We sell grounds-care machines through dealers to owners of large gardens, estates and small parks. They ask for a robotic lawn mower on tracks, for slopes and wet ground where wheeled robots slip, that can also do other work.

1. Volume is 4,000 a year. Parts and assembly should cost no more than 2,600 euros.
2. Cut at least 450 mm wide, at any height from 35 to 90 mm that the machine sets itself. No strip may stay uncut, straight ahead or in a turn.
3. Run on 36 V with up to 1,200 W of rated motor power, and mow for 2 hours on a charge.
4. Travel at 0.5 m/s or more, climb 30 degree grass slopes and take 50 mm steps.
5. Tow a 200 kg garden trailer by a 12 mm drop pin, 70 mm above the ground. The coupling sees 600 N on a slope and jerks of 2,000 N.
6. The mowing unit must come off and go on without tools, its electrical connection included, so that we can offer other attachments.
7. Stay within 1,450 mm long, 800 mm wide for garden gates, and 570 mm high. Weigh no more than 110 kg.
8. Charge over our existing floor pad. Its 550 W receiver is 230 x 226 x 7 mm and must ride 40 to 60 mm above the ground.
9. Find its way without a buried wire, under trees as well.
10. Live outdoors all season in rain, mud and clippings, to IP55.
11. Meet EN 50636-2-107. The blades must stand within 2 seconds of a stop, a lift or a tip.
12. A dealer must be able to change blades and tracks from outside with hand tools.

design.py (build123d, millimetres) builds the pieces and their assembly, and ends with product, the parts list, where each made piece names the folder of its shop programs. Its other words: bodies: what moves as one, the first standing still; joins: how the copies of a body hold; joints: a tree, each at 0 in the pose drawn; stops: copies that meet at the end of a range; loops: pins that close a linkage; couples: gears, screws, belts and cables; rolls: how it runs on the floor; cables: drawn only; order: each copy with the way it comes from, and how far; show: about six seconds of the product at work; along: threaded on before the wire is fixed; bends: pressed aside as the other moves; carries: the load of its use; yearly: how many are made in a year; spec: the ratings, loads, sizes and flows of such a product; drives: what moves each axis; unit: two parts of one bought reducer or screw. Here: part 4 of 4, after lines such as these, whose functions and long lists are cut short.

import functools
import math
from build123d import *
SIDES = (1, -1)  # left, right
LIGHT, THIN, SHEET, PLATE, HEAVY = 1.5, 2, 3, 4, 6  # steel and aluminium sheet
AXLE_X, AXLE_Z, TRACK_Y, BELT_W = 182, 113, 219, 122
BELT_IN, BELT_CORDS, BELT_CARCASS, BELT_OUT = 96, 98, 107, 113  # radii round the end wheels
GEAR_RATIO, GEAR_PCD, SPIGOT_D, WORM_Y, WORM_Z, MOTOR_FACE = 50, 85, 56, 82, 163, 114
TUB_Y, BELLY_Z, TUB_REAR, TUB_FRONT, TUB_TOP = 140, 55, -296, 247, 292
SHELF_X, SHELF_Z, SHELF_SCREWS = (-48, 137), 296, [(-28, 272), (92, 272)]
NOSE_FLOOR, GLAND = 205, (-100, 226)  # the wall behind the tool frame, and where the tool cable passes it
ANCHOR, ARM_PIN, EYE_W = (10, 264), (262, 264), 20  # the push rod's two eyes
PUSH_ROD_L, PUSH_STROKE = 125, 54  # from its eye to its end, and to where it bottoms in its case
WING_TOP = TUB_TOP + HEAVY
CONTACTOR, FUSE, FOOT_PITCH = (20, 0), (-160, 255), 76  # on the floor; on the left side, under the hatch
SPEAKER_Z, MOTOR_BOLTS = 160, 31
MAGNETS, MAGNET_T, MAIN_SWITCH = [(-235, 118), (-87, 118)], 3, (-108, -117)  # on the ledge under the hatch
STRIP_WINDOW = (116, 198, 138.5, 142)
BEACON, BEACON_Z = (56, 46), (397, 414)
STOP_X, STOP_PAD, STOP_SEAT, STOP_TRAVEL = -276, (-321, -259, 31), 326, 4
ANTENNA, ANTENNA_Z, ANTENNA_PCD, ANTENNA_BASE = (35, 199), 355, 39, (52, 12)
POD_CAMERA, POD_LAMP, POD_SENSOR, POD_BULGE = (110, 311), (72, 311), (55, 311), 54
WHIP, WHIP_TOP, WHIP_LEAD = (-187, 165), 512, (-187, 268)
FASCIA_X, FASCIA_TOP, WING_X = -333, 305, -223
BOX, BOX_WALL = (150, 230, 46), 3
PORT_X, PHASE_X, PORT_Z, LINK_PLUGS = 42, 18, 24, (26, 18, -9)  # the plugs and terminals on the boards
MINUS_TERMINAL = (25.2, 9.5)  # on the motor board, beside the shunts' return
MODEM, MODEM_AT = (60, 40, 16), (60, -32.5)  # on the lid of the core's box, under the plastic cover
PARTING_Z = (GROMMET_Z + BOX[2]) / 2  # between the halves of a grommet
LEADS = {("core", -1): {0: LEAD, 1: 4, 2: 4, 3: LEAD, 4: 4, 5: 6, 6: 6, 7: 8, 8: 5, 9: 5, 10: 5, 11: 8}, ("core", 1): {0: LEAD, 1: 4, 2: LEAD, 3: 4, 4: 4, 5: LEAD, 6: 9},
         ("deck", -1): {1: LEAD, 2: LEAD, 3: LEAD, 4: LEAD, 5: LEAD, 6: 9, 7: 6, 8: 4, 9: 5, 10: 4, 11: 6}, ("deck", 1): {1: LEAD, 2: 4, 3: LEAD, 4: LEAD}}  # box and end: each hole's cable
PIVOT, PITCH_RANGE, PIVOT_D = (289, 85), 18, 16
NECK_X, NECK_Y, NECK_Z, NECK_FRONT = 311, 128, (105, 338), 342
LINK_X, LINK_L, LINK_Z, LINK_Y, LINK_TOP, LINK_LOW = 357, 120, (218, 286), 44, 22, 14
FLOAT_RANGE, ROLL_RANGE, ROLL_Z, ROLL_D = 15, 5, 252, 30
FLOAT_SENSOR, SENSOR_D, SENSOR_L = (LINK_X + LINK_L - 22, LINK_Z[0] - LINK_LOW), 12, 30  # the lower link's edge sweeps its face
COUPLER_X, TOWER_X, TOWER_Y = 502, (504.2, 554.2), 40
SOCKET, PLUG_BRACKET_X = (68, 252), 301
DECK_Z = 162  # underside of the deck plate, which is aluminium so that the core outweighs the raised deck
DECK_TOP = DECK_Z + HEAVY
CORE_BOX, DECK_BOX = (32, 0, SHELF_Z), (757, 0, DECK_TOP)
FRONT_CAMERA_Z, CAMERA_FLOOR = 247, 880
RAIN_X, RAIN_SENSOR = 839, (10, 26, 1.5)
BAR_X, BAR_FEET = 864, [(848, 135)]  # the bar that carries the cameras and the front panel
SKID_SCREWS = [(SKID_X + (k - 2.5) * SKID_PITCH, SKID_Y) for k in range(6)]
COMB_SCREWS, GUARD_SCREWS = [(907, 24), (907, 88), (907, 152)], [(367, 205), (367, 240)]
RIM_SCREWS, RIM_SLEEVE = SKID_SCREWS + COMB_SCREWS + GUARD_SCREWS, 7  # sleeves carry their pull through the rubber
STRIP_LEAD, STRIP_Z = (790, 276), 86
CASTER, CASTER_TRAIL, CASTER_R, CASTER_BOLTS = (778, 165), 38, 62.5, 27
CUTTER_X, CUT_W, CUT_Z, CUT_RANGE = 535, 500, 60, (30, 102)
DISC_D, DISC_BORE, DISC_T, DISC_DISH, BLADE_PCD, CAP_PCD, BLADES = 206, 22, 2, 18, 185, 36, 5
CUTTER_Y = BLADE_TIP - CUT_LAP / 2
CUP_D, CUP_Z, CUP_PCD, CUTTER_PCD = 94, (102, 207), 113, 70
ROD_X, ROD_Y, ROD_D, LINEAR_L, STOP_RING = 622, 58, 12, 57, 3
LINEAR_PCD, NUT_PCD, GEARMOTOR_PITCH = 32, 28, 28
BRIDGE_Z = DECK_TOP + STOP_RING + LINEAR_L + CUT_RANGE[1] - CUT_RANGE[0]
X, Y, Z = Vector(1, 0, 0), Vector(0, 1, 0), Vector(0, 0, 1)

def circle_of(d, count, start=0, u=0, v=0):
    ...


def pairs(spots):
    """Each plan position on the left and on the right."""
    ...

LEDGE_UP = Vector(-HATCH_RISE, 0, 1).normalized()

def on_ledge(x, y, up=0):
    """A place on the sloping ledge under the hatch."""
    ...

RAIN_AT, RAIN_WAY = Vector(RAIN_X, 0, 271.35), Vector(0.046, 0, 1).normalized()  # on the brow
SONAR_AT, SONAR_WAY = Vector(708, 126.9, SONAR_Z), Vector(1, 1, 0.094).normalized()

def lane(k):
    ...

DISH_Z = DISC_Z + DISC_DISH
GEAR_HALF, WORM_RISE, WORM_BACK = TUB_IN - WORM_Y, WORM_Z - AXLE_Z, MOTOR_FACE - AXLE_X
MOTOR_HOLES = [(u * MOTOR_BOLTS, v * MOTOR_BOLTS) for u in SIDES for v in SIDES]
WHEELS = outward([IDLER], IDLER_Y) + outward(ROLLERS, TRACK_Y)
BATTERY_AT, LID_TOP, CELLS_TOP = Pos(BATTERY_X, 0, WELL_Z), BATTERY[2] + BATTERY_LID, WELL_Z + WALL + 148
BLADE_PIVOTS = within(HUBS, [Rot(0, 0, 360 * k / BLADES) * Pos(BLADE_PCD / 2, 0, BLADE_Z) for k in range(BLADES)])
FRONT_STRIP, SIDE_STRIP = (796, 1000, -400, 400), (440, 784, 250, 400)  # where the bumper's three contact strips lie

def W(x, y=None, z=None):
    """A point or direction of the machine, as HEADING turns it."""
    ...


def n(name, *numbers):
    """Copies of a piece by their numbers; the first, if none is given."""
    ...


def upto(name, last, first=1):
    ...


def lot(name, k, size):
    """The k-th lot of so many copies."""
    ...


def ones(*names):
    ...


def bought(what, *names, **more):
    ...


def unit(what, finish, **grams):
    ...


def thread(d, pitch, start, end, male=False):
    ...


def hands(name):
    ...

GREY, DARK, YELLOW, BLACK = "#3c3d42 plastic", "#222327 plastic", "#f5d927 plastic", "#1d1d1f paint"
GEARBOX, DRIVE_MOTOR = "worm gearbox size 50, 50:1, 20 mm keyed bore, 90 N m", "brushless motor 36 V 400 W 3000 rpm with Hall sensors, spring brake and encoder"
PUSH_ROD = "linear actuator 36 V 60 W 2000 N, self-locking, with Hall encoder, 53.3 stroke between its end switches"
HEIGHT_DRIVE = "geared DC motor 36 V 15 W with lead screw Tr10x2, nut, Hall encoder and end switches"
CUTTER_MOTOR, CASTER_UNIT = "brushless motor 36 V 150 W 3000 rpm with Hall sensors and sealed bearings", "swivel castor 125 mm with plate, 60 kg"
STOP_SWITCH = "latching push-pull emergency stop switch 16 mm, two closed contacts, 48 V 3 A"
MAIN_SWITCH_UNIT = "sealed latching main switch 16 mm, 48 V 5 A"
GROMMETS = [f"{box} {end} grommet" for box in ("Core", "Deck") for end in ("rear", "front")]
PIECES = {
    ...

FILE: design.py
    **bought("ISO4762 M4x8", "Fascia screw", "Linear bearing screw"), **bought("ISO4762 M4x10", "Foot screw", "Height motor screw", "Lead nut screw"), **bought("ISO4762 M4x12", "Lid screw"),
    **bought("ISO4762 M4x25", "Latch screw"), **bought("ISO4762 M8x16", "Yoke screw"),
    **bought("ISO4762 M5x12", "Box screw", "Cup screw"), **bought("ISO4762 M5x16", "Drive motor screw", "Cutter motor screw", "Cutter screw", "Cap screw"),
    **bought("ISO4762 M6x12", "Side plate screw", "Sprocket screw", "Roll stop", "Tower screw"), **bought("ISO4762 M6x16", "Wing screw", "Pod screw", "Neck handle screw", "Rod screw"),
    **bought("ISO4762 M8x20", "Inner axle screw", "Outer axle screw", "Shaft screw"), **bought("ISO4762 M8x25", "Gear bolt"),
    **bought("ISO7380 M5x8", "Panel screw", "Cover screw"), **bought("ISO7380 M5x12", "Receiver screw", "Pan screw", "Sill screw"), **bought("ISO7380 M5x16", "Bar screw"),
    **bought("ISO7380 M5x25", "Grip screw"), **bought("ISO7380 M6x12", "Shelf screw", "Battery screw"), **bought("ISO7380 M6x16", "Caster screw"),
    **bought("ISO4017 M8x45", "Tension screw"), **bought("ISO4017 M10x20", "Inner post bolt", "Outer post bolt", "Spindle screw"),
    **bought("TAPPING 2.9x22", "Antenna screw"), **bought("TAPPING 3.5x13", "Hood screw", "Pod floor screw"),
    **bought("TAPPING 4.2x13", "Battery handle screw", "Front panel screw"), **bought("TAPPING 4.2x16", "Rail screw"), **bought("TAPPING 4.2x22", "Rim screw", "Comb screw"),
    **bought("CLINCH M4", "Foot nut", "Fascia nut", "Blade nut"), **bought("CLINCH M5", "Panel nut", "Cover nut", "Receiver nut", "Box nut", "Pan nut", "Sill nut", "Bar nut"),
    **bought("CLINCH M6", "Shelf nut", "Tab nut", "Battery nut", "Caster nut"), **bought("STANDOFF M6x20", "Standoff"),
    **bought("ISO7040 M5", "Grip nut"), **bought("ISO7089 M6", "Sprocket washer"), **bought("GLAND M16", "Cable gland"),
    **bought("ISO4035 M8", "Tension nut"), **bought("MAGNET 10x3", "Hatch magnet"),
    **bought("DIN6799 12", "Pivot clip"), **bought("DIN6799 8", "Eye clip"), **bought("DIN6799 10", "Link clip"),
    **bought("sealed ball bearing 6201-2RS, 12x32x10", "Wheel bearing inner", "Wheel bearing outer", material="bearing steel 100Cr6"),
    **bought("sealed ball bearing 6204-2RS, 20x47x14", "Shaft bearing inner", "Shaft bearing outer", material="bearing steel 100Cr6"),
    **bought("large washer ISO 7094 M8", "Shaft washer", material="stainless steel 304"), **bought("large washer 10.5x40x2.5", "Spindle washer", material="stainless steel 304"),
    **bought("shim ring DIN 988 20x28x1", "Hub shim", material="spring steel"),
    **bought("rubberised aramid cord ply 110 x 1.2, 600 N a mm of width, wound endless", "Belt cords", material="rubber NR", finish="black rubber", flexible=True),
    **bought("thick washer 5.3x15x3", "Cutter washer", material="stainless steel 304"),
    **bought("parallel key DIN 6885 A 6x6x50", "Gear key", material="steel C45"), **bought("parallel key DIN 6885 A 6x6x32", "Hub key", material="steel C45"),
    **bought("double-lip shaft seal 35x47x7", "Shaft seal", material="rubber NBR", finish="black rubber"),
    **bought("shaft seal 17x25x4", "Cutter seal", material="rubber NBR", finish="black rubber"),
    **bought("flanged polymer bush 16x18x17", "Pivot bush", material="acetal (POM)", finish=DARK),
    **bought("flanged polymer bush 12x14x5", "Link bush", material="acetal (POM)", finish=DARK),
    **bought("flanged polymer bush 30x34x22", "Roll bush", material="acetal (POM)", finish=DARK),
    **bought("nylon cable bush 4.5x6.6x6", "Deck cable bush", material="PA6", finish=DARK), **bought("nylon cable bush 7x10x3", "Tub cable bush", material="PA6", finish=DARK),
    **bought("sealing cap 35x4", "Gear cap", material="rubber NBR", finish="black rubber"),
    **bought("ribbed tube plug 17", "Tube plug", material="HDPE", finish=DARK),
    **bought("circlip DIN 471 20", "Shaft circlip", material="spring steel"),
    **{name: {"bought": f"spacer sleeve {size}", "material": "stainless steel 304"} for name, size in
       (("Idler spacer", "12.2x16x9.5"), ("Roller spacer", "12.2x16x16"), ("Pod sleeve", "6.2x8x3"), ("Battery sleeve", "6.2x10x3 with flange 15x1"), ("Rim sleeve", "4.5x7x6"))},
    **bought("nylon spacer 12.2x20x3", "Stop ring", material="PA6", finish=DARK),
    **bought("mower blade shoulder screw M4", "Blade screw", material="stainless steel 304", threads=[thread(4, 0.7, (0, 0, 1), (0, 0, 6), True)]),
    **bought("ground stainless shaft 12 h6 x 132, tapped M6 at both ends", "Guide rod", material="stainless steel 420",
             threads=[thread(6, 1, (0, 0, z), (0, 0, z + 16 * s)) for z, s in ((0, 1), (BRIDGE_Z - DECK_TOP, -1))]),
    **bought("flanged linear ball bearing LMH12LUU, 12x21x57", "Linear bearing", finish="steel", grams=110),
    **{name: {"bought": f"panel nut M{d}x{pitch}", "material": "brass C360", "threads": [thread(d, pitch, (0, 0, 0), (0, 0, high))]} for name, d, pitch, high in
       (("Stop nut", 16, 1, 3), ("Main switch nut", 16, 1, 3), ("Gland nut", 16, 1.5, 5), ("Tool socket nut", 20, 1.5, 4), ("Tool plug nut", 20, 1.5, 4), ("Battery socket nut", 24, 1.5, 4),
        ("Float sensor nut", SENSOR_D, 1, 4))},
    **unit(GEARBOX, "aluminium", Gear_case=2200, Worm_wheel=950, Worm=320),
    **unit(DRIVE_MOTOR, BLACK, Drive_stator=1500, Drive_rotor=600, Drive_brake=450, Drive_encoder=50),
    **unit(PUSH_ROD, "aluminium", Push_rod_case=1300, Push_rod=250),
    **unit(HEIGHT_DRIVE, "steel", Height_motor=330, Lead_screw=100, Lead_nut=55),
    **unit(CUTTER_MOTOR, "aluminium", Cutter_stator=950, Cutter_rotor=450),
    **unit(CASTER_UNIT, DARK, Caster_plate=200, Caster_fork=260, Caster_wheel=280),
    **unit(STOP_SWITCH, DARK, Stop_switch=22, Stop_plunger=4), **unit(MAIN_SWITCH_UNIT, DARK, Main_switch=22, Main_button=3),
    **unit("block of 80 lithium-ion cells 21700, 10S8P, 36 V 38.4 Ah, in holders with busbars", "#3d7fc4 plastic", Cell_block=8200),
    **unit("battery protection board 10S 80 A with fuse, balancer, thermistor, charge gauge and data line", "aluminium", Battery_manager=420),
    **unit("folding chest handle 100 x 64", "stainless steel", Battery_handle=170),
    **unit("keyed battery socket, 2 + 1 poles, 48 V 80 A", DARK, Battery_socket=30), **unit("keyed battery plug, 2 + 1 poles, 48 V 80 A", DARK, Battery_plug=50),
    **unit("sealed blind-mate socket, 2 + 6 poles, 48 V 50 A", DARK, Tool_socket=25), **unit("sealed floating blind-mate plug, 2 + 6 poles, 48 V 50 A", "#2a8fd8 plastic", Tool_plug=45),
    **unit("wireless charging receiver 42 V 550 W, potted coil, rectifier and 20 A fuse", DARK, Charging_receiver=1100),
    **unit("sealed contactor 48 V 100 A, coil 36 V 3 W with suppressor", DARK, Contactor=330),
    **unit("sealed three-way fuse block with minus bus and 60 A, 20 A and 5 A fuses, 58 V", DARK, Fuse_block=80),
    **unit("waterproof speaker 50 mm 8 ohm 3 W", DARK, Speaker=60),
    **unit("stereo camera 2 x 2 MP 120 deg, 5 V 2 W", "#55585e plastic", Stereo_camera=55), **unit("heated camera 2 MP, 5 V 2 W", DARK, Side_camera=25),
    **unit("twin ultrasonic sensor 5 V 0.1 W", "#55585e plastic", Sonar=10), **unit("light sensor 5 V", DARK, Light_sensor=1),
    **unit("LED module 12 V 3 W", "white plastic", Headlamp=15), **unit("LED module 12 V 1 W", "white plastic", Rear_lamp=10),
    **unit("white LED tape 12 V 1 W, sealed, cut to length", "white plastic", Left_strip_lamp=3, Right_strip_lamp=3), **unit("red LED module 12 V 0.5 W", "white plastic", Left_tail_lamp=4, Right_tail_lamp=4),
    **unit("analogue inductive sensor M12x1 x 30, 12 V 10 mA, sealed", "steel", Float_sensor=20), **unit("rain sensor 3.3 V with two contacts", DARK, Rain_sensor=2),
    **unit("4G, Wi-Fi and Bluetooth modem with built-in antennas, USB, 5 V 3 W", DARK, Modem=45),
    **unit("amber LED module 12 V 1 W", "white plastic", Beacon_lamp=5), **unit("panel LED lamp 12 V 0.5 W", "white plastic", Pod_lamp=3),
    **unit("helical RTK satellite antenna 3.3 V", DARK, Satellite_antenna=35), **unit("whip antenna 868 MHz", DARK, Whip_antenna=45),
    **bought("safety edge switch strip 5 x 14, 5 V 10 mA, cut to length", "Front contact strip", "Left contact strip", "Right contact strip", material="rubber EPDM", finish="black rubber"),
}
PIECES["Gear case"]["threads"] = [*(thread(8, 1.25, (u, s * GEAR_HALF, v), (u, s * (GEAR_HALF - 16), v)) for s in SIDES for u, v in circle_of(GEAR_PCD, 4, 45)),
                                  *(thread(5, 0.8, (WORM_BACK, u, WORM_RISE + v), (WORM_BACK + 12, u, WORM_RISE + v)) for u, v in MOTOR_HOLES)]
PIECES["Cutter stator"]["threads"] = [thread(5, 0.8, (u, v, CUP_Z[0] + 4), (u, v, CUP_Z[0] + 16)) for u, v in circle_of(CUTTER_PCD, 4, 45)]
PIECES["Cutter rotor"]["threads"] = [thread(5, 0.8, (0, 0, DISH_Z + 0.5), (0, 0, DISH_Z + 14))]
PIECES["Height motor"]["threads"] = [thread(4, 0.7, (u, v, 0), (u, v, 9)) for u, v in pairs([(0, GEARMOTOR_PITCH / 2)])]
PIECES["Stereo camera"]["threads"] = [thread(3, 0.5, (s * 20, 0, 0), (s * 20, 0, 7)) for s in SIDES]
PIECES["Float sensor"]["threads"] = [thread(SENSOR_D, 1, (0, 0, 0), (0, 0, SENSOR_L), True)]
PIECES["Tool plug"]["threads"] = [thread(20, 1.5, (0, 0, NECK_X - PLUG_BRACKET_X), (0, 0, NECK_X - PLUG_BRACKET_X + 14), True)]
PIECES["Stop switch"]["threads"] = PIECES["Main switch"]["threads"] = [thread(16, 1, (0, 0, 0), (0, 0, -38), True)]
PIECES["Tool socket"]["threads"] = [thread(20, 1.5, (0, 0, 0), (0, 0, -14), True)]
PIECES["Battery socket"]["threads"] = [thread(24, 1.5, (0, 0, 0), (0, 0, -14), True)]
PIECES["Satellite antenna"]["threads"] = [thread(12, 1, (0, 0, 0), (0, 0, -12), True)]
PIECES["Whip antenna"]["threads"] = [thread(10, 1, (0, 0, 0), (0, 0, -10), True)]

HANDS = [(1, 1, "left"), (2, -1, "right")]  # copy number, side, word
WHEEL_SETS = [("Idler", 1, 1, "left idler"), ("Idler", 2, -1, "right idler"), ("Roller", 1, 1, "left rear roller"), ("Roller", 2, 1, "left front roller"),
              ("Roller", 3, -1, "right rear roller"), ("Roller", 4, -1, "right front roller")]  # in the order of WHEELS

RIM_FASTENERS = upto("Rim screw", 2 * len(SKID_SCREWS + GUARD_SCREWS)) + upto("Comb screw", 2 * len(COMB_SCREWS))
RIM_SLEEVES = upto("Rim sleeve", 2 * len(RIM_SCREWS))

BODIES = {
    "core": ones("Belly"),
    **{f"{word} sprocket": [*(f"{name}-{k}" for name in ("Drive shaft", "Shaft circlip", "Worm wheel", "Gear key", "Hub key", "Hub shim", "Sprocket hub", "Shaft washer", "Shaft screw", "Sprocket")),
                            *lot("Shaft bearing inner", k, 2), *lot("Sprocket washer", k, 5), *lot("Sprocket screw", k, 5)] for k, s, word in HANDS},
    **{f"{word} drive rotor": n("Drive rotor", k) + n("Worm", k) for k, s, word in HANDS},
    **{body: n(name, k) + lot("Wheel bearing outer", i, 2) for i, (name, k, s, body) in enumerate(WHEEL_SETS, 1)},
    "stop button": ones("Stop button", "Stop plunger"),
    "main button": ones("Main button"),
    "tool frame": [*ones("Pivot tube", "Cross tube", "Plug bracket", "Neck", "Neck cover", "Neck handle", "Tool socket", "Tool socket nut", "Tool plug", "Tool plug nut", "Gaiter"), *upto("Tool pin", 4), *n("Eye pin", 2), *n("Eye clip", 2),
                   *(copy for name in ("Upright", "Lift arm", "Pivot bush", "Tube plug", "Neck lug", "Neck cheek", "Latch", "Latch screw", "Neck handle screw", "Link pin", "Link clip") for copy in upto(name, 2))],
    "push rod": ones("Push rod"),
    "push rod case": ones("Push rod case"),
    "lower link": n("Float link", 1) + n("Link bush", 1, 3, 5, 7),
    "upper link": n("Float link", 2) + n("Link bush", 2, 4, 6, 8),
    "coupler": [*ones("Coupler", "Roll spindle", "Roll stop", "Spindle washer", "Spindle screw", "Float sensor", "Float sensor nut"), *n("Link pin", 3, 4, 5), *n("Link clip", 3, 4, 5)],
    "deck": [*ones("Deck plate", "Tower", "Roll tube", "Tower foot", "Pan", "Bumper", "Front contact strip", "Left contact strip", "Right contact strip", "Comb", "Bridge", "Height motor", "Camera bar", "Front panel",
                   *hands("Headlamp lens"), "Deck shell", *hands("Grip"), "Hood", "Hood panel", "Sensor board", "Rain sensor"),
             *(copy for name in (*GROMMETS[2:], "Roll bush", "Deck cable bush", "Caster plate", "Skid", "Rear guard", "Guide rod", "Stop ring", "Height motor screw", "Wiper", "Bar nut", "Bar screw", "Camera screw", "Headlamp", "Sonar", "Hood screw") for copy in upto(name, 2)),
             *(copy for name in ("Tower screw", "Rod screw", "Front panel screw", "Sill nut", "Sill screw", "Grip screw", "Grip nut") for copy in upto(name, 4)),
             *(copy for name in ("Pan nut", "Pan screw", "Caster nut", "Caster screw") for copy in upto(name, 8)), *RIM_FASTENERS, *RIM_SLEEVES,
             *(f"{name}-2" for name in ("Electronics box", "Motor board", "Box gasket", "Box lid", "Stereo camera")),
             *lot("Board screw", 2, 8), *lot("Lid screw", 2, 4), *lot("Box nut", 2, 4), *lot("Box screw", 2, 4)],
    "lead screw": ones("Lead screw"),
    "carrier": [*ones("Carrier", "Lead nut"), *(copy for name in ("Lead nut screw", "Linear bearing", "Motor cup", "Cutter seal", "Cutter stator", "Fence") for copy in upto(name, 2)),
                *upto("Linear bearing screw", 4), *upto("Cup screw", 6), *upto("Cutter motor screw", 8)],
    **{f"{word} cutter": [*(f"{name}-{k}" for name in ("Cutter rotor", "Cutter hub", "Cutter washer", "Cutter screw", "Disc", "Cutter cap")), *lot("Cap screw", k, 4), *lot("Blade nut", k, BLADES), *lot("Blade screw", k, BLADES),
                          *ones("Cutter spacer") * (word == "right")]
       for k, s, word in HANDS},
    **{f"blade {k}": n("Blade", k) for k in range(1, 2 * BLADES + 1)},
    **{f"{word} caster fork": n("Caster fork", k) for k, s, word in HANDS},
    **{f"{word} caster wheel": n("Caster wheel", k) for k, s, word in HANDS},
}


def joint(name, on, moves, at, axis, kind="hinge", **more):
    return {"name": name, "type": kind, "on": on, "moves": moves, "at": W(at), "axis": W(axis), **more}


def side_view(spot, y=0):
    return spot[0], y, spot[1]


JOINTS = [
    *(joint(f"{word} track", "core", f"{word} sprocket", (AXLE_X, s * TRACK_Y, AXLE_Z), Y) for k, s, word in HANDS),
    *(joint(f"{word} drive rotor", "core", f"{word} drive rotor", (MOTOR_FACE, s * WORM_Y, WORM_Z), X) for k, s, word in HANDS),
    *(joint(body, "core", body, at.position, Y) for at, (name, k, s, body) in zip(WHEELS, WHEEL_SETS)),
    joint("stop button", "core", "stop button", (STOP_X, 0, STOP_SEAT), -Z, "slide", range=[0, STOP_TRAVEL], holds_by=ones("Stop switch", "Stop plunger")),
    joint("main switch", "core", "main button", on_ledge(*MAIN_SWITCH).position, -LEDGE_UP, "slide", range=[0, STOP_TRAVEL],
          holds_by=ones("Main switch", "Main button")),
    joint("tool pitch", "core", "tool frame", side_view(PIVOT), -Y, range=[0, PITCH_RANGE]),
    joint("push rod swing", "core", "push rod", side_view(ANCHOR), Y, range=[-1, 6]),
    joint("push rod stroke", "push rod", "push rod case", side_view(ARM_PIN), -X, "slide", range=[0, PUSH_STROKE]),
    joint("deck float", "tool frame", "lower link", (LINK_X, 0, LINK_Z[0]), -Y, range=[-FLOAT_RANGE, FLOAT_RANGE], holds_by="load"),
    joint("upper link", "tool frame", "upper link", (LINK_X, 0, LINK_Z[1]), -Y),
    joint("coupler", "lower link", "coupler", (LINK_X + LINK_L, 0, LINK_Z[0]), Y),
    joint("deck roll", "coupler", "deck", (TOWER_X[0], 0, ROLL_Z), X, range=[-ROLL_RANGE, ROLL_RANGE], holds_by="load", after={"deck float": FLOAT_RANGE}),
    joint("cut height", "deck", "carrier", (ROD_X, 0, CUP_Z[1]), Z, "slide", range=[z - CUT_Z for z in CUT_RANGE]),
    joint("lead screw", "deck", "lead screw", (ROD_X, 0, BRIDGE_Z), Z),
    *(joint(f"{word} cutter", "carrier", f"{word} cutter", (CUTTER_X, s * CUTTER_Y, CUP_Z[0]), Z * s) for k, s, word in HANDS),
    *(joint(f"blade {k}", "left cutter" if k <= BLADES else "right cutter", f"blade {k}", at.position, Z) for k, at in enumerate(BLADE_PIVOTS, 1)),
    *(joint(f"{word} caster swivel", "deck", f"{word} caster fork", (CASTER[0], s * CASTER[1], DECK_Z - 12), Z) for k, s, word in HANDS),
    *(joint(f"{word} caster wheel", f"{word} caster fork", f"{word} caster wheel", (CASTER[0] - CASTER_TRAIL, s * CASTER[1], CASTER_R), Y) for k, s, word in HANDS),
]


def join(how, firsts, seconds):
    """Each of the first with its partner among the second, or all with the only one."""
    return [[a, b, how] for a, b in zip(firsts, seconds * len(firsts) if len(seconds) == 1 else seconds)]


JOINS = [
    # MIG fillets
    *join("weld", ones(*hands("Tub side"), "Hitch"), ones("Belly")), *join("weld", ones(*hands("Tub side")), ones("Battery well")), *join("weld", upto("Anchor lug", 2) + ones("Nose wall"), ones("Shelf")),
    *(one for k, s, word in HANDS for one in join("weld", lot("Frame post", k, 3) + n("Tension block", k), n("Inner frame plate", k))),
    *join("weld", upto("Upright", 2), ones("Pivot tube")), *join("weld", upto("Upright", 2) + upto("Lift arm", 2), ones("Cross tube")), *join("weld", upto("Tool pin", 4), n("Upright", 1, 2, 1, 2)),
    *join("weld", upto("Neck lug", 2) + upto("Neck cheek", 2), ones("Neck")), *join("weld", ones("Roll spindle", "Tower", "Roll tube", "Plug bracket"), ones("Coupler", "Tower foot", "Tower", "Upright")),
    *join("weld", ones("Battery lid"), ones("Battery case")),  # ultrasonic
    *join("overmould", upto("Belt", 2), upto("Belt cords", 2)),
    *(one for i, (name, k, s, body) in enumerate(WHEEL_SETS, 1) for one in join("press", lot("Wheel bearing outer", i, 2), n(name, k)) + join("press", lot("Wheel bearing inner", i, 2), n(f"{name} axle", k))),
    *(one for k, s, word in HANDS for one in join("press", lot("Shaft bearing inner", k, 2), n("Drive shaft", k)) + join("press", lot("Shaft bearing outer", k, 2) + n("Shaft seal", k), n("Bearing housing", k))),
    *join("press", upto("Pivot bush", 2), ones("Pivot tube")), *join("press", upto("Link bush", 8), n("Float link", 1, 2) * 4), *join("press", upto("Roll bush", 2), ones("Roll tube")),
    *join("press", upto("Tube plug", 2), ones("Cross tube")), *join("press", upto("Deck cable bush", 2), ones("Deck plate")), *join("press", ones("Tub cable bush"), ones("Tub side right")),
    *join("press", upto("Cutter seal", 2), upto("Motor cup", 2)), *join("press", upto("Gear cap", 2), upto("Gear case", 2)), *join("press", RIM_SLEEVES, ones("Bumper")),
    # self-clinching nuts and standoffs
    *join("press", upto("Receiver nut", 4) + upto("Foot nut", 2) + upto("Fascia nut", 4), ones("Belly")), *join("press", n("Foot nut", 3, 4), ones("Tub side left")),
    *(one for k, s, word in HANDS for one in (*join("press", lot("Panel nut", k, 3) + n("Cover nut", k, k + 2) + n("Tab nut", k, k + 2) + n("Battery nut", k), n(f"Tub side {word}")),
                                              *join("press", lot("Standoff", k, 4), n("Outer frame plate", k)), *join("press", lot("Blade nut", k, BLADES), n("Disc", k)))),
    *join("press", upto("Shelf nut", 4) + lot("Box nut", 1, 4), ones("Shelf")), *join("press", upto("Bar nut", 2), ones("Camera bar")),
    *join("press", upto("Pan nut", 8) + upto("Caster nut", 8) + upto("Sill nut", 4) + lot("Box nut", 2, 4), ones("Deck plate")),
    # polyurethane sealant
    *join("glue", ones("Stop button"), ones("Stop plunger")),
    *join("glue", ones(*hands("Light strip"), "Left strip lamp", "Right strip lamp", "Beacon lens", "Beacon lamp", "Hatch gasket") + lot("Hatch magnet", 1, 4), ones("Top cover")),
    *join("glue", lot("Hatch magnet", 2, 4), ones("Hatch")), *join("glue", ones("Modem"), ones("Box lid")),
    *join("glue", ones("Fascia insert", *hands("Tail lens"), "Left tail lamp", "Right tail lamp", "Rear lens", "Rear lamp", "Stereo camera"), ones("Fascia")), *join("glue", ones("Speaker"), ones("Belly")),
    *(one for name in ("Side camera", "Pod lamp", "Light sensor") for one in join("glue", upto(name, 2), ones(*hands("Pod")))),
    *join("glue", ones("Cell block", "Battery manager", "Gaiter"), ones("Battery case", "Cell block", "Neck")),
    *join("glue", ones(*GROMMETS), n("Electronics box", 1, 1, 2, 2)), *join("glue", [f"{name}-2" for name in GROMMETS], n("Box gasket", 1, 1, 2, 2)), *join("glue", upto("Box gasket", 2), upto("Box lid", 2)),
    *join("glue", upto("Wiper", 2), ones("Deck plate")),
    *join("glue", ones("Front contact strip", "Left contact strip", "Right contact strip"), ones("Bumper")),
    *join("glue", ones(*hands("Headlamp lens"), "Rain sensor"), ones("Front panel")), *join("glue", upto("Headlamp", 2), ones("Camera bar")), *join("glue", ones("Hood panel") + upto("Sonar", 2), ones("Hood")),
    *join("press", ones("Battery plug"), ones("Battery socket")),  # a keyed plug that locks by a twist of its collar
    *join("snap", upto("Shaft circlip", 2), upto("Drive shaft", 2)), *join("snap", upto("Latch", 2), n("Tool pin", 3, 4)),
    *join("magnet", lot("Hatch magnet", 1, 4), lot("Hatch magnet", 2, 4)),
]


def step(copies, way=None, travel=40):
    return {"put": copies, **({"from": W(way), "travel": travel} if way is not None else {})}


def group(name, *steps):
    return {"group": name, "steps": list(steps)}


def built(name, way, travel, *steps):
    """A group that is built aside, and the step that brings it in."""
    return [group(name, *steps), step([f"@{name}"], way, travel)]


def bearing(kind, k):
    return n(f"{kind} bearing inner", k) + n(f"{kind} bearing outer", k)


def wheel_set(i, name, k, s, body):
    return built(body, Y * s, 90, step(n(name, k)), step(n(f"{name} axle", k), Y * s, 80), step(bearing("Wheel", 2 * i - 1), Y * s), step(bearing("Wheel", 2 * i), -Y * s),
                 step(n(f"{name} spacer", 2 * k - 1), Y * s, 20), step(n(f"{name} spacer", 2 * k), -Y * s, 20),
                 *([step(n("Tension yoke", k), X, 130), step(n("Yoke screw", k), -Y * s, 25)] if name == "Idler" else []))


def tub_wall(k, s, word):
    out = Y * s
    return built(f"{word} tub side", out, 40, step(n(f"Tub side {word}")), step(lot("Panel nut", k, 3), -out, 10), step(n("Cover nut", k, k + 2) + n("Tab nut", k, k + 2) + n("Battery nut", k), -Z, 10),
                 step(n("Foot nut", 3, 4) if s > 0 else ones("Tub cable bush"), Y, 10))


def track_side(k, s, word):
    out = Y * s
    return [
        *built(f"{word} track frame", out, 60, step(n("Inner frame plate", k)), step(lot("Frame post", k, 3), out, 90), step(n("Tension block", k), out),
               *built(f"{word} tension screw", X, 50, step(n("Tension screw", k)), step(n("Tension nut", k), -X, 50)),
               *(one for i, wheel in enumerate(WHEEL_SETS, 1) if wheel[2] == s for one in wheel_set(i, *wheel)), step(lot("Inner axle screw", k, 2), -out, 25)),
        step(lot("Inner post bolt", k, 3), -out, 25)]


def track_drive(k, s, word):
    out = Y * s
    return [
        group(f"{word} gearmotor", step([f"{name}-{k}" for name in ("Gear case", "Worm wheel", "Worm")]), step(n("Gear cap", k), -out, 10),
              step([f"Drive {name}-{k}" for name in ("stator", "rotor", "brake", "encoder")], -X), step(lot("Drive motor screw", k, 4), -X, 120)),
        {"put": [f"@{word} gearmotor"], "path": [W(-out * 9), W(Z * 260)]},
        *built(f"{word} output", out, 110, step(n("Drive shaft", k)), step(bearing("Shaft", 2 * k - 1), -out, 110), step(n("Shaft circlip", k), -out, 100), step(n("Bearing housing", k), out, 100),
               step(bearing("Shaft", 2 * k), out, 80), step(n("Shaft seal", k), out, 60), step(n("Gear key", k), Z * s, 12)),
        step(lot("Gear bolt", k, 4), out, 60), step(n("Hub shim", k), out, 70), step(n("Hub key", k), Z * s, 12),
        step(n("Sprocket hub", k), out, 70), step(n("Shaft washer", k), out), step(n("Shaft screw", k), out),
        step(n("Sprocket", k), out, 90), step(lot("Sprocket washer", k, 5), out, 50), step(lot("Sprocket screw", k, 5), out, 50),
        *built(f"{word} outer plate", out, 40, step(n("Outer frame plate", k)), step(lot("Standoff", k, 4), -out, 25)), step(lot("Outer post bolt", k, 3) + lot("Outer axle screw", k, 3), out)]


def electronics(k):
    """The leads are plugged in and laid in the grommets' lower halves before the lid brings the upper ones."""
    grommets = GROMMETS[2 * k - 2:2 * k]
    return [*built(f"electronics {k}", Z, 80, step(n("Electronics box", k)), step(n("Motor board", k) + ones("Main board" if k == 1 else "Sensor board"), Z, 50), step(lot("Board screw", k, 8), Z, 50),
                   step(ones(*grommets), Z)), step(lot("Box screw", k, 4), Z, 60),
            *built(f"lid {k}", Z, 40, step(n("Box lid", k)), step(n("Box gasket", k), -Z), step([f"{name}-2" for name in grommets], -Z)), step(lot("Lid screw", k, 4), Z)]


def shoulder(k, s, word):
    out = Y * s
    return [
        step(n(f"Side panel {word}"), out, 140), step(lot("Panel screw", k, 3), out),
        *built(f"{word} wing", out, 110, step(n("Wing plate", k)), step(n(f"Rail {word}"), Z, 50), step(n("Rail screw", k, k + 2), -Z), step(n(f"Pod floor {word}"), -Z),
               step(n("Pod floor screw", k, k + 2), Z), *([step(n("Whip antenna"), Z)] if s < 0 else [])),
        step(n("Wing screw", k), Z),
        *built(f"{word} pod", Z, 130, step(n(f"Pod {word}")), step(n("Side camera", k) + n("Pod lamp", k) + n("Light sensor", k), out), step(n("Antenna base", k), Z),
               step(lot("Antenna screw", k, 3), Z), step(n("Satellite antenna", k), Z)),
        step(n("Pod sleeve", k), Z, 70), step(n("Pod screw", k), Z, 70)]

def cutter(k):
    return [step(n("Fence", k), -Z, 90), step(lot("Cutter motor screw", k, 4), -Z, 30), *[step(ones("Cutter spacer"), -Z)] * (k == 2),
            step(n("Cutter hub", k), -Z), step(n("Cutter washer", k), -Z), step(n("Cutter screw", k), -Z),
            *built(f"disc {k}", -Z, 60, step(n("Disc", k)), step(lot("Blade nut", k, BLADES), Z, 10)),
            step(n("Cutter cap", k), -Z), step(lot("Cap screw", k, 4), -Z), step(lot("Blade", k, BLADES), -Z), step(lot("Blade screw", k, BLADES), -Z)]


DECK_ORDER = [
    step(ones("Deck plate")), step(upto("Pan nut", 8) + upto("Caster nut", 8), Z, 10), step(upto("Sill nut", 4) + lot("Box nut", 2, 4), -Z, 10),
    *built("tower", Z, 40, step(ones("Tower foot")), step(ones("Tower"), Z), step(ones("Roll tube"), X, 60), step(n("Roll bush", 1), -X, 25), step(n("Roll bush", 2), X, 25)), step(upto("Tower screw", 4), -Z, 20),
    step(upto("Wiper", 2) + upto("Deck cable bush", 2), Z),
    step(upto("Guide rod", 2), Z), step(n("Rod screw", 1, 2), -Z), step(upto("Stop ring", 2), Z, 140), step(ones("Pan"), -Z), step(upto("Pan screw", 8), -Z, 70),
    *(step([f"Caster {name}-{k}" for name in ("plate", "fork", "wheel")], -Z, 80) for k in (1, 2)), step(upto("Caster screw", 8), -Z, 14),
    *built("carrier", Z, 220, step(ones("Carrier")), step(upto("Linear bearing", 2), -Z, 60), step(upto("Linear bearing screw", 4), -Z, 20),
           *(one for k in (1, 2) for one in built(f"motor cup {k}", -Z, 30, step(n("Motor cup", k)), step(n("Cutter seal", k), -Z), step(n("Cutter stator", k) + n("Cutter rotor", k), Z, 140))),
           step(upto("Cup screw", 6), Z), step(ones("Lead nut"), Z), step(upto("Lead nut screw", 2), Z)),
    *cutter(1), *cutter(2),
    *built("bumper", -Z, 120, step(ones("Bumper")), step(RIM_SLEEVES, Z, 15), step(ones("Front contact strip", "Left contact strip", "Right contact strip"), -Z)),
    step(upto("Skid", 2) + upto("Rear guard", 2) + ones("Comb"), -Z, 60), step(RIM_FASTENERS, -Z, 60),
    *electronics(2),
    step(ones("Deck shell"), Z, 220), step(upto("Sill screw", 4), Z),
    *built("neck", -X, 220, step(ones("Neck")), step(upto("Neck lug", 2) + upto("Neck cheek", 2), X), step(upto("Latch screw", 2), X), step(ones("Tool socket"), -X, 20), step(ones("Tool socket nut"), X, 20),
           *(one for k in (1, 2) for one in built(f"link {k}", X, 50, step(n("Float link", k)), step(n("Link bush", k, k + 2), Y, 10), step(n("Link bush", k + 4, k + 6), -Y, 10))),
           step(n("Link pin", 1, 2), Y, 120), step(n("Link clip", 1, 2), -X, 18),
           step(ones("Neck cover"), Z, 110), step(ones("Neck handle"), Z), step(upto("Neck handle screw", 2), -Z, 20), step(ones("Gaiter"), X, 190),
           *built("coupler", X, 80, step(ones("Coupler")), step(ones("Roll spindle"), -X, 80), step(ones("Roll stop"), -X)),
           step(n("Link pin", 3, 4, 5), Y, 120), step(n("Link clip", 3, 4, 5), -X, 18), step(ones("Float sensor"), -Y), step(ones("Float sensor nut"), -Y)),
    step(ones("Spindle washer"), X), step(ones("Spindle screw"), X),
    *built("height drive", Z, 140, step(ones("Bridge")), step(ones("Height motor", "Lead screw"), Z, 140), step(upto("Height motor screw", 2), -Z, 20)), step(n("Rod screw", 3, 4), Z),
    *built("front", Z, 110, step(ones("Camera bar")), step(upto("Bar nut", 2), Z, 10), step(n("Stereo camera", 2) + upto("Headlamp", 2), X), step(upto("Camera screw", 2), -X),
           *built("front panel", X, 70, step(ones("Front panel")), step(ones(*hands("Headlamp lens")), X), step(ones("Rain sensor"), RAIN_WAY, 15)), step(upto("Front panel screw", 4), -X)),
    step(upto("Bar screw", 2), -Z, 20), step(ones(*hands("Grip")), Z, 110), step(upto("Grip screw", 4), -Z, 30),
    *({"put": n("Grip nut", k), "path": [W(Z * 32), W(X * (30 if k < 3 else -30)), W(Y * (50 if k % 2 else -50))]} for k in range(1, 5)),
    *built("hood", Z, 140, step(ones("Hood")), step(ones("Hood panel"), X), *(step(n("Sonar", k), X + Y * s) for k, s, word in HANDS)), step(upto("Hood screw", 2), Z, 50),
]

ORDER = [
    step(ones("Belly")), step(upto("Receiver nut", 4), Z, 10), step(upto("Foot nut", 2), -Z, 10), step(upto("Fascia nut", 4), X, 10), step(ones("Hitch"), -X),
    *tub_wall(*HANDS[0]), step(ones("Battery well"), -Y, 280), *tub_wall(*HANDS[1]),
    step(ones("Charging receiver"), -Z), step(upto("Receiver screw", 4), -Z), step(ones("Contactor"), Z, 250), step(upto("Foot screw", 2), Z, 60),
    step(ones("Fuse block"), -Y), step(n("Foot screw", 3, 4), -Y), {"put": ones("Speaker"), "path": [W(X * 5), W(Z * 170)]},
    *(one for hand in HANDS for one in track_side(*hand)), *(one for hand in HANDS for one in track_drive(*hand)),
    *built("shelf", Z, 150, step(ones("Shelf")), *(step(lot("Shelf nut", k, 2), -Y * s, 10) for k, s, word in HANDS), step(lot("Box nut", 1, 4), -Z, 10), step(upto("Anchor lug", 2), -Z),
           step(ones("Nose wall"), X), step(ones("Cable gland"), X), step(ones("Gland nut"), -X), step(ones("Push rod", "Push rod case"), X, 250), step(n("Eye pin", 1), Y), step(n("Eye clip", 1), -X, 16)),
    *(step(lot("Shelf screw", k, 2), Y * s) for k, s, word in HANDS),
    *built("tool frame", X, 90, step(ones("Cross tube")), step(n("Lift arm", 1), Y, 130), step(n("Lift arm", 2), -Y, 130), step(n("Upright", 1), Y, 50), step(n("Upright", 2), -Y, 50),
           step(ones("Pivot tube"), Y, 290), step(upto("Tool pin", 4) + ones("Plug bracket"), X), step(ones("Tool plug"), X), step(ones("Tool plug nut"), -X, 25),
           *(step(n("Pivot bush", k) + n("Tube plug", k), Y * s) for k, s, word in HANDS)),
    step(ones("Pivot pin"), Y, 300), step(upto("Pivot clip", 2), -X, 20),
    step(n("Eye pin", 2), Y), step(n("Eye clip", 2), -X, 14),
    # Endless: hooked on the sprocket and levered onto the idler, whose forward travel gives 40 of slack; then tensioned, and clamped from outside
    *(one for k, s, word in HANDS for one in (group(f"{word} belt", step(n("Belt cords", k)), {"put": n("Belt", k), "in_place": "wound"}), {"put": [f"@{word} belt"], "in_place": "wound"})),
    *(one for k, s, word in HANDS for one in (step(n("Side plate", k), Y * s), step(lot("Side plate screw", k, 4), Y * s))),
    *electronics(1), step(ones("Modem"), Z),
    *built("top cover", Z, 120, step(ones("Top cover")), step(ones(*hands("Light strip"), "Beacon lamp", "Hatch gasket") + lot("Hatch magnet", 1, 4), Z, 60), step(ones("Beacon lens"), Z),
           step(ones("Left strip lamp", "Right strip lamp"), -Z, 100), step(ones("Main switch", "Main button"), LEDGE_UP, 45), step(ones("Main switch nut"), -LEDGE_UP),
           step(ones("Stop switch", "Stop plunger"), Z, 60), step(ones("Stop nut"), -Z), step(ones("Stop button"), Z)),
    step(upto("Cover screw", 4), Z, 20), *(one for hand in HANDS for one in shoulder(*hand)),
    *built("fascia", -X, 120, step(ones("Fascia")), step(ones("Fascia insert", *hands("Tail lens"), "Rear lens"), -X), step(ones("Rear lamp", "Stereo camera", "Left tail lamp", "Right tail lamp"), X)), step(upto("Fascia screw", 4), -X, 50),
    *built("deck", X, 140, *DECK_ORDER), step(upto("Latch", 2), Z, 260),
    *built("battery", Z, 290, step(ones("Battery case")), step(ones("Cell block"), Z, 200), step(ones("Battery manager"), Z, 50),
           *built("battery lid", Z, 40, step(ones("Battery lid")), step(ones("Battery handle", "Battery socket"), Z), step(ones("Battery socket nut"), -Z), step(upto("Battery handle screw", 2), Z))),
    step(upto("Battery sleeve", 2), Z, 60), step(upto("Battery screw", 2), Z, 60),
    step(ones("Battery plug"), Z, 60), *built("hatch", Z, 60, step(ones("Hatch")), step(lot("Hatch magnet", 2, 4), -Z)),
]


def cable(d, *way, finish="black rubber"):
    """A cable through corners, rounded to three diameters. A body's name among them says what carries those after it."""
    body, points = None, []
    for item in way:
        if isinstance(item, str):
            body = item
        else:
            points.append((body, Vector(item)))
    legs = [b - a for (_, a), (_, b) in zip(points, points[1:])]
    through = [(*points[0], legs[0])]
    for (body, p), come, go in zip(points[1:], legs, legs[1:]):
        run = max(3.2 * d * math.tan(math.radians(come.get_angle(go) / 2)), 1)
        through += [(body, p - come.normalized() * run, come), (body, p + go.normalized() * run, go)]
    through.append((*points[-1], legs[-1]))
    return {"d": d, "finish": finish, "through": [[body, W(p), W(heading.normalized())] for body, p, heading in through]}


def port(box, end, k, reach):
    """From a plug on a board out through hole k of the rear (-1) or front (1) grommet."""
    x, y, z = box[0], lane(k), PARTING_Z
    return [(x + end * (PHASE_X if k in (7, 11) else PORT_X), y, box[2] + PORT_Z), (x + end * 62, y, box[2] + z), (x + end * (BOX[0] / 2 + reach), y, box[2] + z)]


def lead(box, end, k, reach, *way, **more):
    """The cable that leaves a box by that hole."""
    return cable(LEADS[box, end][k], box, *port(CORE_BOX if box == "core" else DECK_BOX, end, k, reach), *way, **more)


def left_or_right(s, *corners):
    return [(x, s * y, z) for x, y, z in corners]


FUSE_END, FUSE_UNDER, CONTACTOR_TOP = FUSE[0] + 30, FUSE[1] - 13, BELLY_Z + SHEET + 54

SWITCH_END, RED = on_ledge(*MAIN_SWITCH, -38).position, "red rubber"

# Rails. 36 V, 60 A fuse, on single cores of 10 mm2: battery, fuse block, contactor, core motor board, which limits its draw to 40 A. The charging receiver comes in by the 20 A fuse.
# 36 V to the deck: 20 A fuse on the core motor board, 2 x 2.5 mm2 through the tool plug. Brakes 2 A and brushed motor 5 A: fuses on each motor board.
# Standby 36 V, 5 A fuse: main switch, main board, contactor's coil; on through a 2 A fuse, J13, J9 and the tool plug to the controllers and gate drivers of both motor boards, and to the sensor board.
# 12 V, 2 A and 3.3 V, 0.8 A: converters on each board. 5 V and 3.3 V, 2 A: main board.
# The stop switch lies in series with the contactor's coil and with the RUN line. Without RUN the drives lose their supply, the track brakes close, and each bridge, still fed from standby,
# shorts its motor: 160 J in a cutter, at 1.9 N m at most, stand within a second. The main board drops RUN too if its inertial unit reads a tip or a lift, and the sensor board
# if its accelerometer does, or if the float sensor finds the deck on a stop. Short of the stops, the tool pitch follows the float sensor.
# The main board bars slopes over 10 degrees, and keeps the deck down on those over 5, both averaged over 3 seconds so that a step doesn't count.
# Core motor board: bridges A and B (27 A peak) feed the track motors by ring lugs on 50 A terminals; J5 and J6 take their Hall sensors, encoders and brakes; J4 the push rod (3.6 A) and its encoder.
# Main board: rear J1 whip, J2 stop switch, J3 rear camera and lamps, J4 speaker, J5 standby, contactor's coil and the battery's data line; front J6 beacon and light strips, J7 and J12 antennas,
# J8 and J11 pods, J10 modem. It measures the battery's volts; the battery's gauge tells charge and charging.
# Deck motor board: bridges A and B feed the cutter motors; J5 and J6 take their Hall sensors; J4 the height motor and its encoder.
# Sensor board: rear J2 and J3 sonars, J4 and J5 contact strips, J6 float sensor; front J8 and J11 headlamps, J9 camera, J10 rain sensor.
# Board plugs are JST PH, the pods' with eight ways. Stop switch, rear camera and headlamps have JST XH, so that no lead mates with a socket of another supply.
# Only the contact strips and the float sensor have Molex Micro-Fit 3.0, with two and three ways. The strips' two leads are the ends of one chain.
# J13 links the boards of a box
CABLES = [
    *(one for s, colour in ((1, RED), (-1, "black rubber")) for one in (
        cable(6, "core", *left_or_right(s, (-94, 30, CELLS_TOP), (-94, 30, 298), (-140, 30, 298), (-140, 30, CELLS_TOP + 16)), finish=colour),
        cable(6, "core", *((x, 52 + 3.5 * s, z) for x, z in ((-190, CELLS_TOP + 16), (-190, 299), (-108, 294), (-108, 315))), finish=colour))),
    cable(3, "core", (-130, 63, CELLS_TOP + 16), (-130, 63, 300), (-108, 63, 300), (-108, 63, 315)),
    cable(6, "core", (-104, 68, 338), (-104, 121, 338), (-100, 121, 261), (FUSE_END, 121, 261), finish=RED),
    cable(6, "core", (-112, 68, 338), (-112, 113, 338), (-108, 113, 261), (FUSE_END, 113, 261)),
    cable(6, "core", (FUSE_END, 122, 248), (-56, 122, 248), (-56, 120, 76), (20, 110, 76), (20, 28, 76), finish=RED),
    lead("core", -1, 6, 22, (-65, lane(6), 240), (-65, lane(6), 104), (-3, lane(6), 104), finish=RED),
    cable(LEADS["core", -1][5], "core", (CORE_BOX[0] + MINUS_TERMINAL[0], MINUS_TERMINAL[1], SHELF_Z + PORT_Z), (CORE_BOX[0], lane(5), SHELF_Z + PARTING_Z),
          (-71, lane(5), SHELF_Z + PARTING_Z), (-71, lane(5), 248), (-71, 113, 248), (FUSE_END, 113, 248)),
    cable(6, "core", (-40, 0, BELLY_Z), (-40, 0, 80), (-64, 105, 80), (-64, 105, 230), (-104, 122, 230), (-170, 122, 222), (-170, 122, FUSE_UNDER)),
    cable(3, "core", (-150, 114, FUSE_UNDER), (-150, 114, 232), (-72, 114, 232), (-72, MAIN_SWITCH[1], 232), (-92, MAIN_SWITCH[1], 232), tuple(SWITCH_END + X * 2)),
    cable(3, "core", tuple(SWITCH_END - X * 2), (-97, MAIN_SWITCH[1], 226), (-66, MAIN_SWITCH[1], 226), (-66, -110, 128), (-44, -12, 128), (12, -12, 128), (12, -12, CONTACTOR_TOP)),
    cable(3, "core", (-94.5, 52, 338), (-66.5, 52, 338), (-66.5, 52, 128), (-44, 20, 128), (12, 20, 128), (12, 20, CONTACTOR_TOP)),
    *(lead("core", -1, k, 21, (-62, lane(k), 230), (50, s * WORM_Y, 230), (50, s * WORM_Y, WORM_Z + 38)) for k, s in ((11, 1), (7, -1))),
    *(lead("core", -1, k, 17, (-58, lane(k), 212), (-58, s * WORM_Y, WORM_Z), (-38, s * WORM_Y, WORM_Z)) for k, s in ((10, 1), (8, -1))),
    *(cable(3, "core", *left_or_right(s, (-30, WORM_Y, WORM_Z + 22), (-30, WORM_Y, 210), (-6, WORM_Y, 210), (-6, WORM_Y, WORM_Z + 35))) for s in SIDES),
    lead("core", -1, 9, 17, (-58, lane(9), 268), (-25, 10, 243), (0, -90, 250), "push rod case", (55, -44, ANCHOR[1]), (110, -44, ANCHOR[1])),
    lead("core", -1, 0, 12, (-58, -122, 290), (-90, -122, WHIP_LEAD[1]), (WHIP[0], -122, WHIP_LEAD[1]), (WHIP[0], -WHIP[1], WHIP_LEAD[1]), (WHIP[0], -WHIP[1], WING_TOP - 10)),
    lead("core", -1, 1, 20, (-65, -112, 280), (-100, -112, 260), (STOP_X, -112, 260), (STOP_X, 0, 268), (STOP_X, 0, STOP_SEAT - 38)),
    lead("core", -1, 2, 24, (-68, -112, 262), (-100, -112, 247), (-266, -112, 247), (-266, 0, 247), (FASCIA_X + 22, 0, 247)),
    cable(2, "core", (FASCIA_X + 22, -30, 247), (-301, -30, 247), (-301, -30, 221), (FASCIA_X + 15, -30, 221)),
    lead("core", -1, 3, 26, (-68, -50, 262), (-68, -112, 234), (-258, -112, 234), (-275, 0, 200), (-275, 0, SPEAKER_Z + 14)),
    *(cable(2, "core", *left_or_right(s, (FASCIA_X + 15, 38, 221), (-304, 46, 221), (-304, 96, 240), (-304, 118, 285), (-293, 143, 285), (-287, 151, 285), (-280.5, 157.5, 285))) for s in SIDES),
    lead("core", -1, 4, 14, (-55, lane(4), 135), (12, lane(4), 135), (12, lane(4), CONTACTOR_TOP)),
    lead("core", 1, 2, 14, (121, lane(2), 374), (0, 0, 374), (0, 0, BEACON_Z[0])),
    *(cable(2, "core", *left_or_right(s, (0, 2.8, BEACON_Z[0]), (0, 2.8, 382), (90, 116, 372), (100, 138.5, 372), (STRIP_WINDOW[0] - 4, 138.5, 372))) for s in SIDES),
    lead("core", 1, 3, 17, (124, lane(3), 358), (MODEM_AT[0] + MODEM[0] / 2, lane(3), 358)),
    lead("core", 1, 1, 24, (130, -112, 322), (108, -130, 304), (108, -160, 304), (POD_CAMERA[0], -218.5, POD_CAMERA[1])),
    lead("core", 1, 4, 24, (131, 15, 352), (130, 112, 322), (108, 130, 304), (108, 160, 304), (POD_CAMERA[0], 218.5, POD_CAMERA[1])),
    *(lead("core", 1, k, 13, *over, *left_or_right(s, (119, 114, 326), (98, 130, 305), (96, 165, 305), (88, 199, 326), (*ANTENNA, 330), (*ANTENNA, ANTENNA_Z)))
      for k, s, over in ((0, -1, []), (5, 1, [(120, 15, 348)]))),
    *(cable(d, "core", *left_or_right(s, *((x, y, POD_CAMERA[1]) for x, y in ((a, y0), (a, 208), (b, 208), (b, y1)))))
      for s in SIDES for d, a, y0, b, y1 in ((3, 104, 218.5, 74, 226.5), (2, 70, 226.5, POD_SENSOR[0], 232.5))),
    # The tool cable crosses the nose on its floor, and swings there as the frame tilts
    lead("core", 1, 6, 25, (122, -70, 312), (98, *GLAND), (190, *GLAND), (186, 0, 211), (186, SOCKET[0], 216), "tool frame", (240, *SOCKET), (NECK_X - 36, *SOCKET)),
    cable(LEADS["deck", -1][6], "tool frame", (NECK_X + 14, *SOCKET), (375, *SOCKET), "deck", (435, 72, 262), (480, 88, 292), (610, 96, 288), (655, 70, 284), (655, lane(6), 280), *port(DECK_BOX, -1, 6, 26)[::-1]),
    *(lead("deck", -1, k, reach, (682 - reach, lane(k), high - 24), (655, s * 84, high), (590, s * 112, high), "carrier", (CUTTER_X + x, s * CUTTER_Y, 296), (CUTTER_X + x, s * CUTTER_Y, CUP_Z[0] + 94))
      for k, s, reach, x, high in ((11, 1, 19, 5, 324), (7, -1, 19, 5, 324), (10, 1, 13, -5, 338), (8, -1, 13, -5, 338))),
    lead("deck", -1, 9, 18, (664, lane(9), 300), (658, 12, 314), (ROD_X + 18, 10, 314)),
    lead("deck", -1, 5, 10, (672, lane(5), 284), (650, -78, 284), (610, -96, 288), (FLOAT_SENSOR[0], -94, 290), "coupler", side_view(FLOAT_SENSOR, -94), side_view(FLOAT_SENSOR, -LINK_Y - 1 - SENSOR_L)),
    *(lead("deck", -1, k, 10, (673, lane(k), 280), *left_or_right(s, (684, 103, 320.8), tuple(SONAR_AT))) for k, s in ((1, -1), (2, 1))),
    *(lead("deck", -1, k, 11, (670, lane(k), 180), *left_or_right(s, (670, 140, 180), (745, 215, 186), (*STRIP_LEAD, 186), (*STRIP_LEAD, STRIP_Z), (STRIP_LEAD[0], 332, STRIP_Z)))
      for k, s in ((3, -1), (4, 1))),
    *(cable(2, "deck", *left_or_right(s, (SIDE_STRIP[1], 333, 92), (FRONT_STRIP[0], 333, 92))) for s in SIDES),
    *(lead("deck", 1, k, 12, (852, s * 71.5, 203), (BAR_X + SHEET, s * 71.5, 203)) for k, s in ((1, -1), (4, 1))),
    lead("deck", 1, 2, 16, (850, 0, FRONT_CAMERA_Z - 3), (BAR_X + SHEET, 0, FRONT_CAMERA_Z - 3)),
    lead("deck", 1, 3, 12, (844, lane(3), 246), (RAIN_X - 1, 0, 246), tuple(RAIN_AT - RAIN_WAY * 8)),
    *(cable(4, body, *((x + LINK_PLUGS[0], LINK_PLUGS[k], z + high) for k, high in ((1, PORT_Z - 4), (1, 38), (2, 38), (2, PORT_Z - 4)))) for body, (x, _, z) in (("core", CORE_BOX), ("deck", DECK_BOX))),
]


STROLL = 600
STROLL_TURN = round(math.degrees(STROLL / BELT_CORDS))

product = {
    "name": "Tracked robotic lawn mower",
    "yearly": 4000,
    "pieces": PIECES, "bodies": BODIES, "joins": JOINS, "joints": JOINTS, "order": ORDER, "cables": CABLES,
    "stops": [*({"joint": "deck float", "at": s * FLOAT_RANGE, "between": ["Link pin-5", f"Float link-{k}"]} for k, s in ((1, -1), (2, 1))),
              *({"joint": "deck roll", "at": s * ROLL_RANGE, "between": ["Roll stop-1", "Tower-1"]} for s in SIDES),
              *({"joint": "cut height", "at": z - CUT_Z, "between": ["Linear bearing-1", stop]} for z, stop in zip(CUT_RANGE, ones("Stop ring", "Bridge")))],
    "loops": [{"between": ["push rod case", "tool frame"], "at": W(side_view(ARM_PIN)), "axis": W(Y)},
              {"between": ["upper link", "coupler"], "at": W(LINK_X + LINK_L, 0, LINK_Z[1]), "axis": W(Y)}],
    "couples": [*({"follows": f"{word} drive rotor", "drive": f"{word} track", "ratio": GEAR_RATIO, "between": [f"Worm-{k}", f"Worm wheel-{k}"], "unit": True} for k, s, word in HANDS),
                *({"follows": body, "drive": f"{word} track", "between": [f"{name}-{i}", f"Sprocket-{k}"], "belt": f"Belt-{k}"}
                  for k, s, word in HANDS for name, i, side, body in WHEEL_SETS if side == s),
                {"follows": "lead screw", "drive": "cut height", "ratio": -180, "between": ones("Lead screw", "Lead nut"), "unit": True}],
    # Tracks: 1.27 N m x 50 x 0.6 for the worm. Pitch: 2000 N on an arm of 179. Cutters: 150 W at 3000 rpm.
    # Only the track motors have brakes; pitch and cut height are held by screws that lock themselves
    "drives": [*({"joint": f"{word} track", "by": [f"Drive stator-{k}", f"Drive rotor-{k}"], "rated": 38, "peak": 80, "speed": 360, "brake": True} for k, s, word in HANDS),
               {"joint": "tool pitch", "by": ones("Push rod case", "Push rod"), "rated": 330, "peak": 355, "speed": 4, "brake": True},
               {"joint": "cut height", "by": ones("Height motor", "Lead screw"), "rated": 400, "peak": 600, "speed": 6, "brake": True},
               *({"joint": f"{word} cutter", "by": [f"Cutter stator-{k}", f"Cutter rotor-{k}"], "rated": 0.48, "peak": 1.9, "speed": 18000} for k, s, word in HANDS)],
    "bends": [*(["Gaiter-1", copy] for copy in ones("Deck plate", "Deck shell", "Pan")), *([f"Wiper-{k}", f"Motor cup-{k}"] for k, s, word in HANDS)],
    "rolls": {"along": W(X), "wheels": [[f"{word} caster wheel", f"Caster wheel-{k}"] for k, s, word in HANDS]},
    "carries": [{"on": ["Hitch-1"], "newtons": 600, "way": W(-X)}],  # the pull of a 200 kg trailer on a grass slope
    "show": [{"move": {"cut height": CUT_RANGE[0] - CUT_Z, "left cutter": 720, "right cutter": 720}, "seconds": 1},
             {"move": {"roll": STROLL, "left track": STROLL_TURN, "right track": STROLL_TURN, "left cutter": 3600, "right cutter": 3600}, "seconds": 2, "steady": True},
             {"move": {"cut height": CUT_RANGE[1] - CUT_Z}, "seconds": 1},
             {"move": {"tool pitch": PITCH_RANGE, "deck float": -FLOAT_RANGE}, "seconds": 1.5},
             {"move": {"tool pitch": 0, "deck float": 0, "cut height": 0}, "seconds": 1.5}],
    "spec": {"size": [1280, 690, 510], "grams": 96000, "volts": 36, "watts": 1200, "ip": 55, "run_hours": 2,
             "loads": [{"on": "Hitch-1", "newtons": 2000, "way": W(-X)}]},  # the trailer's jerk
}
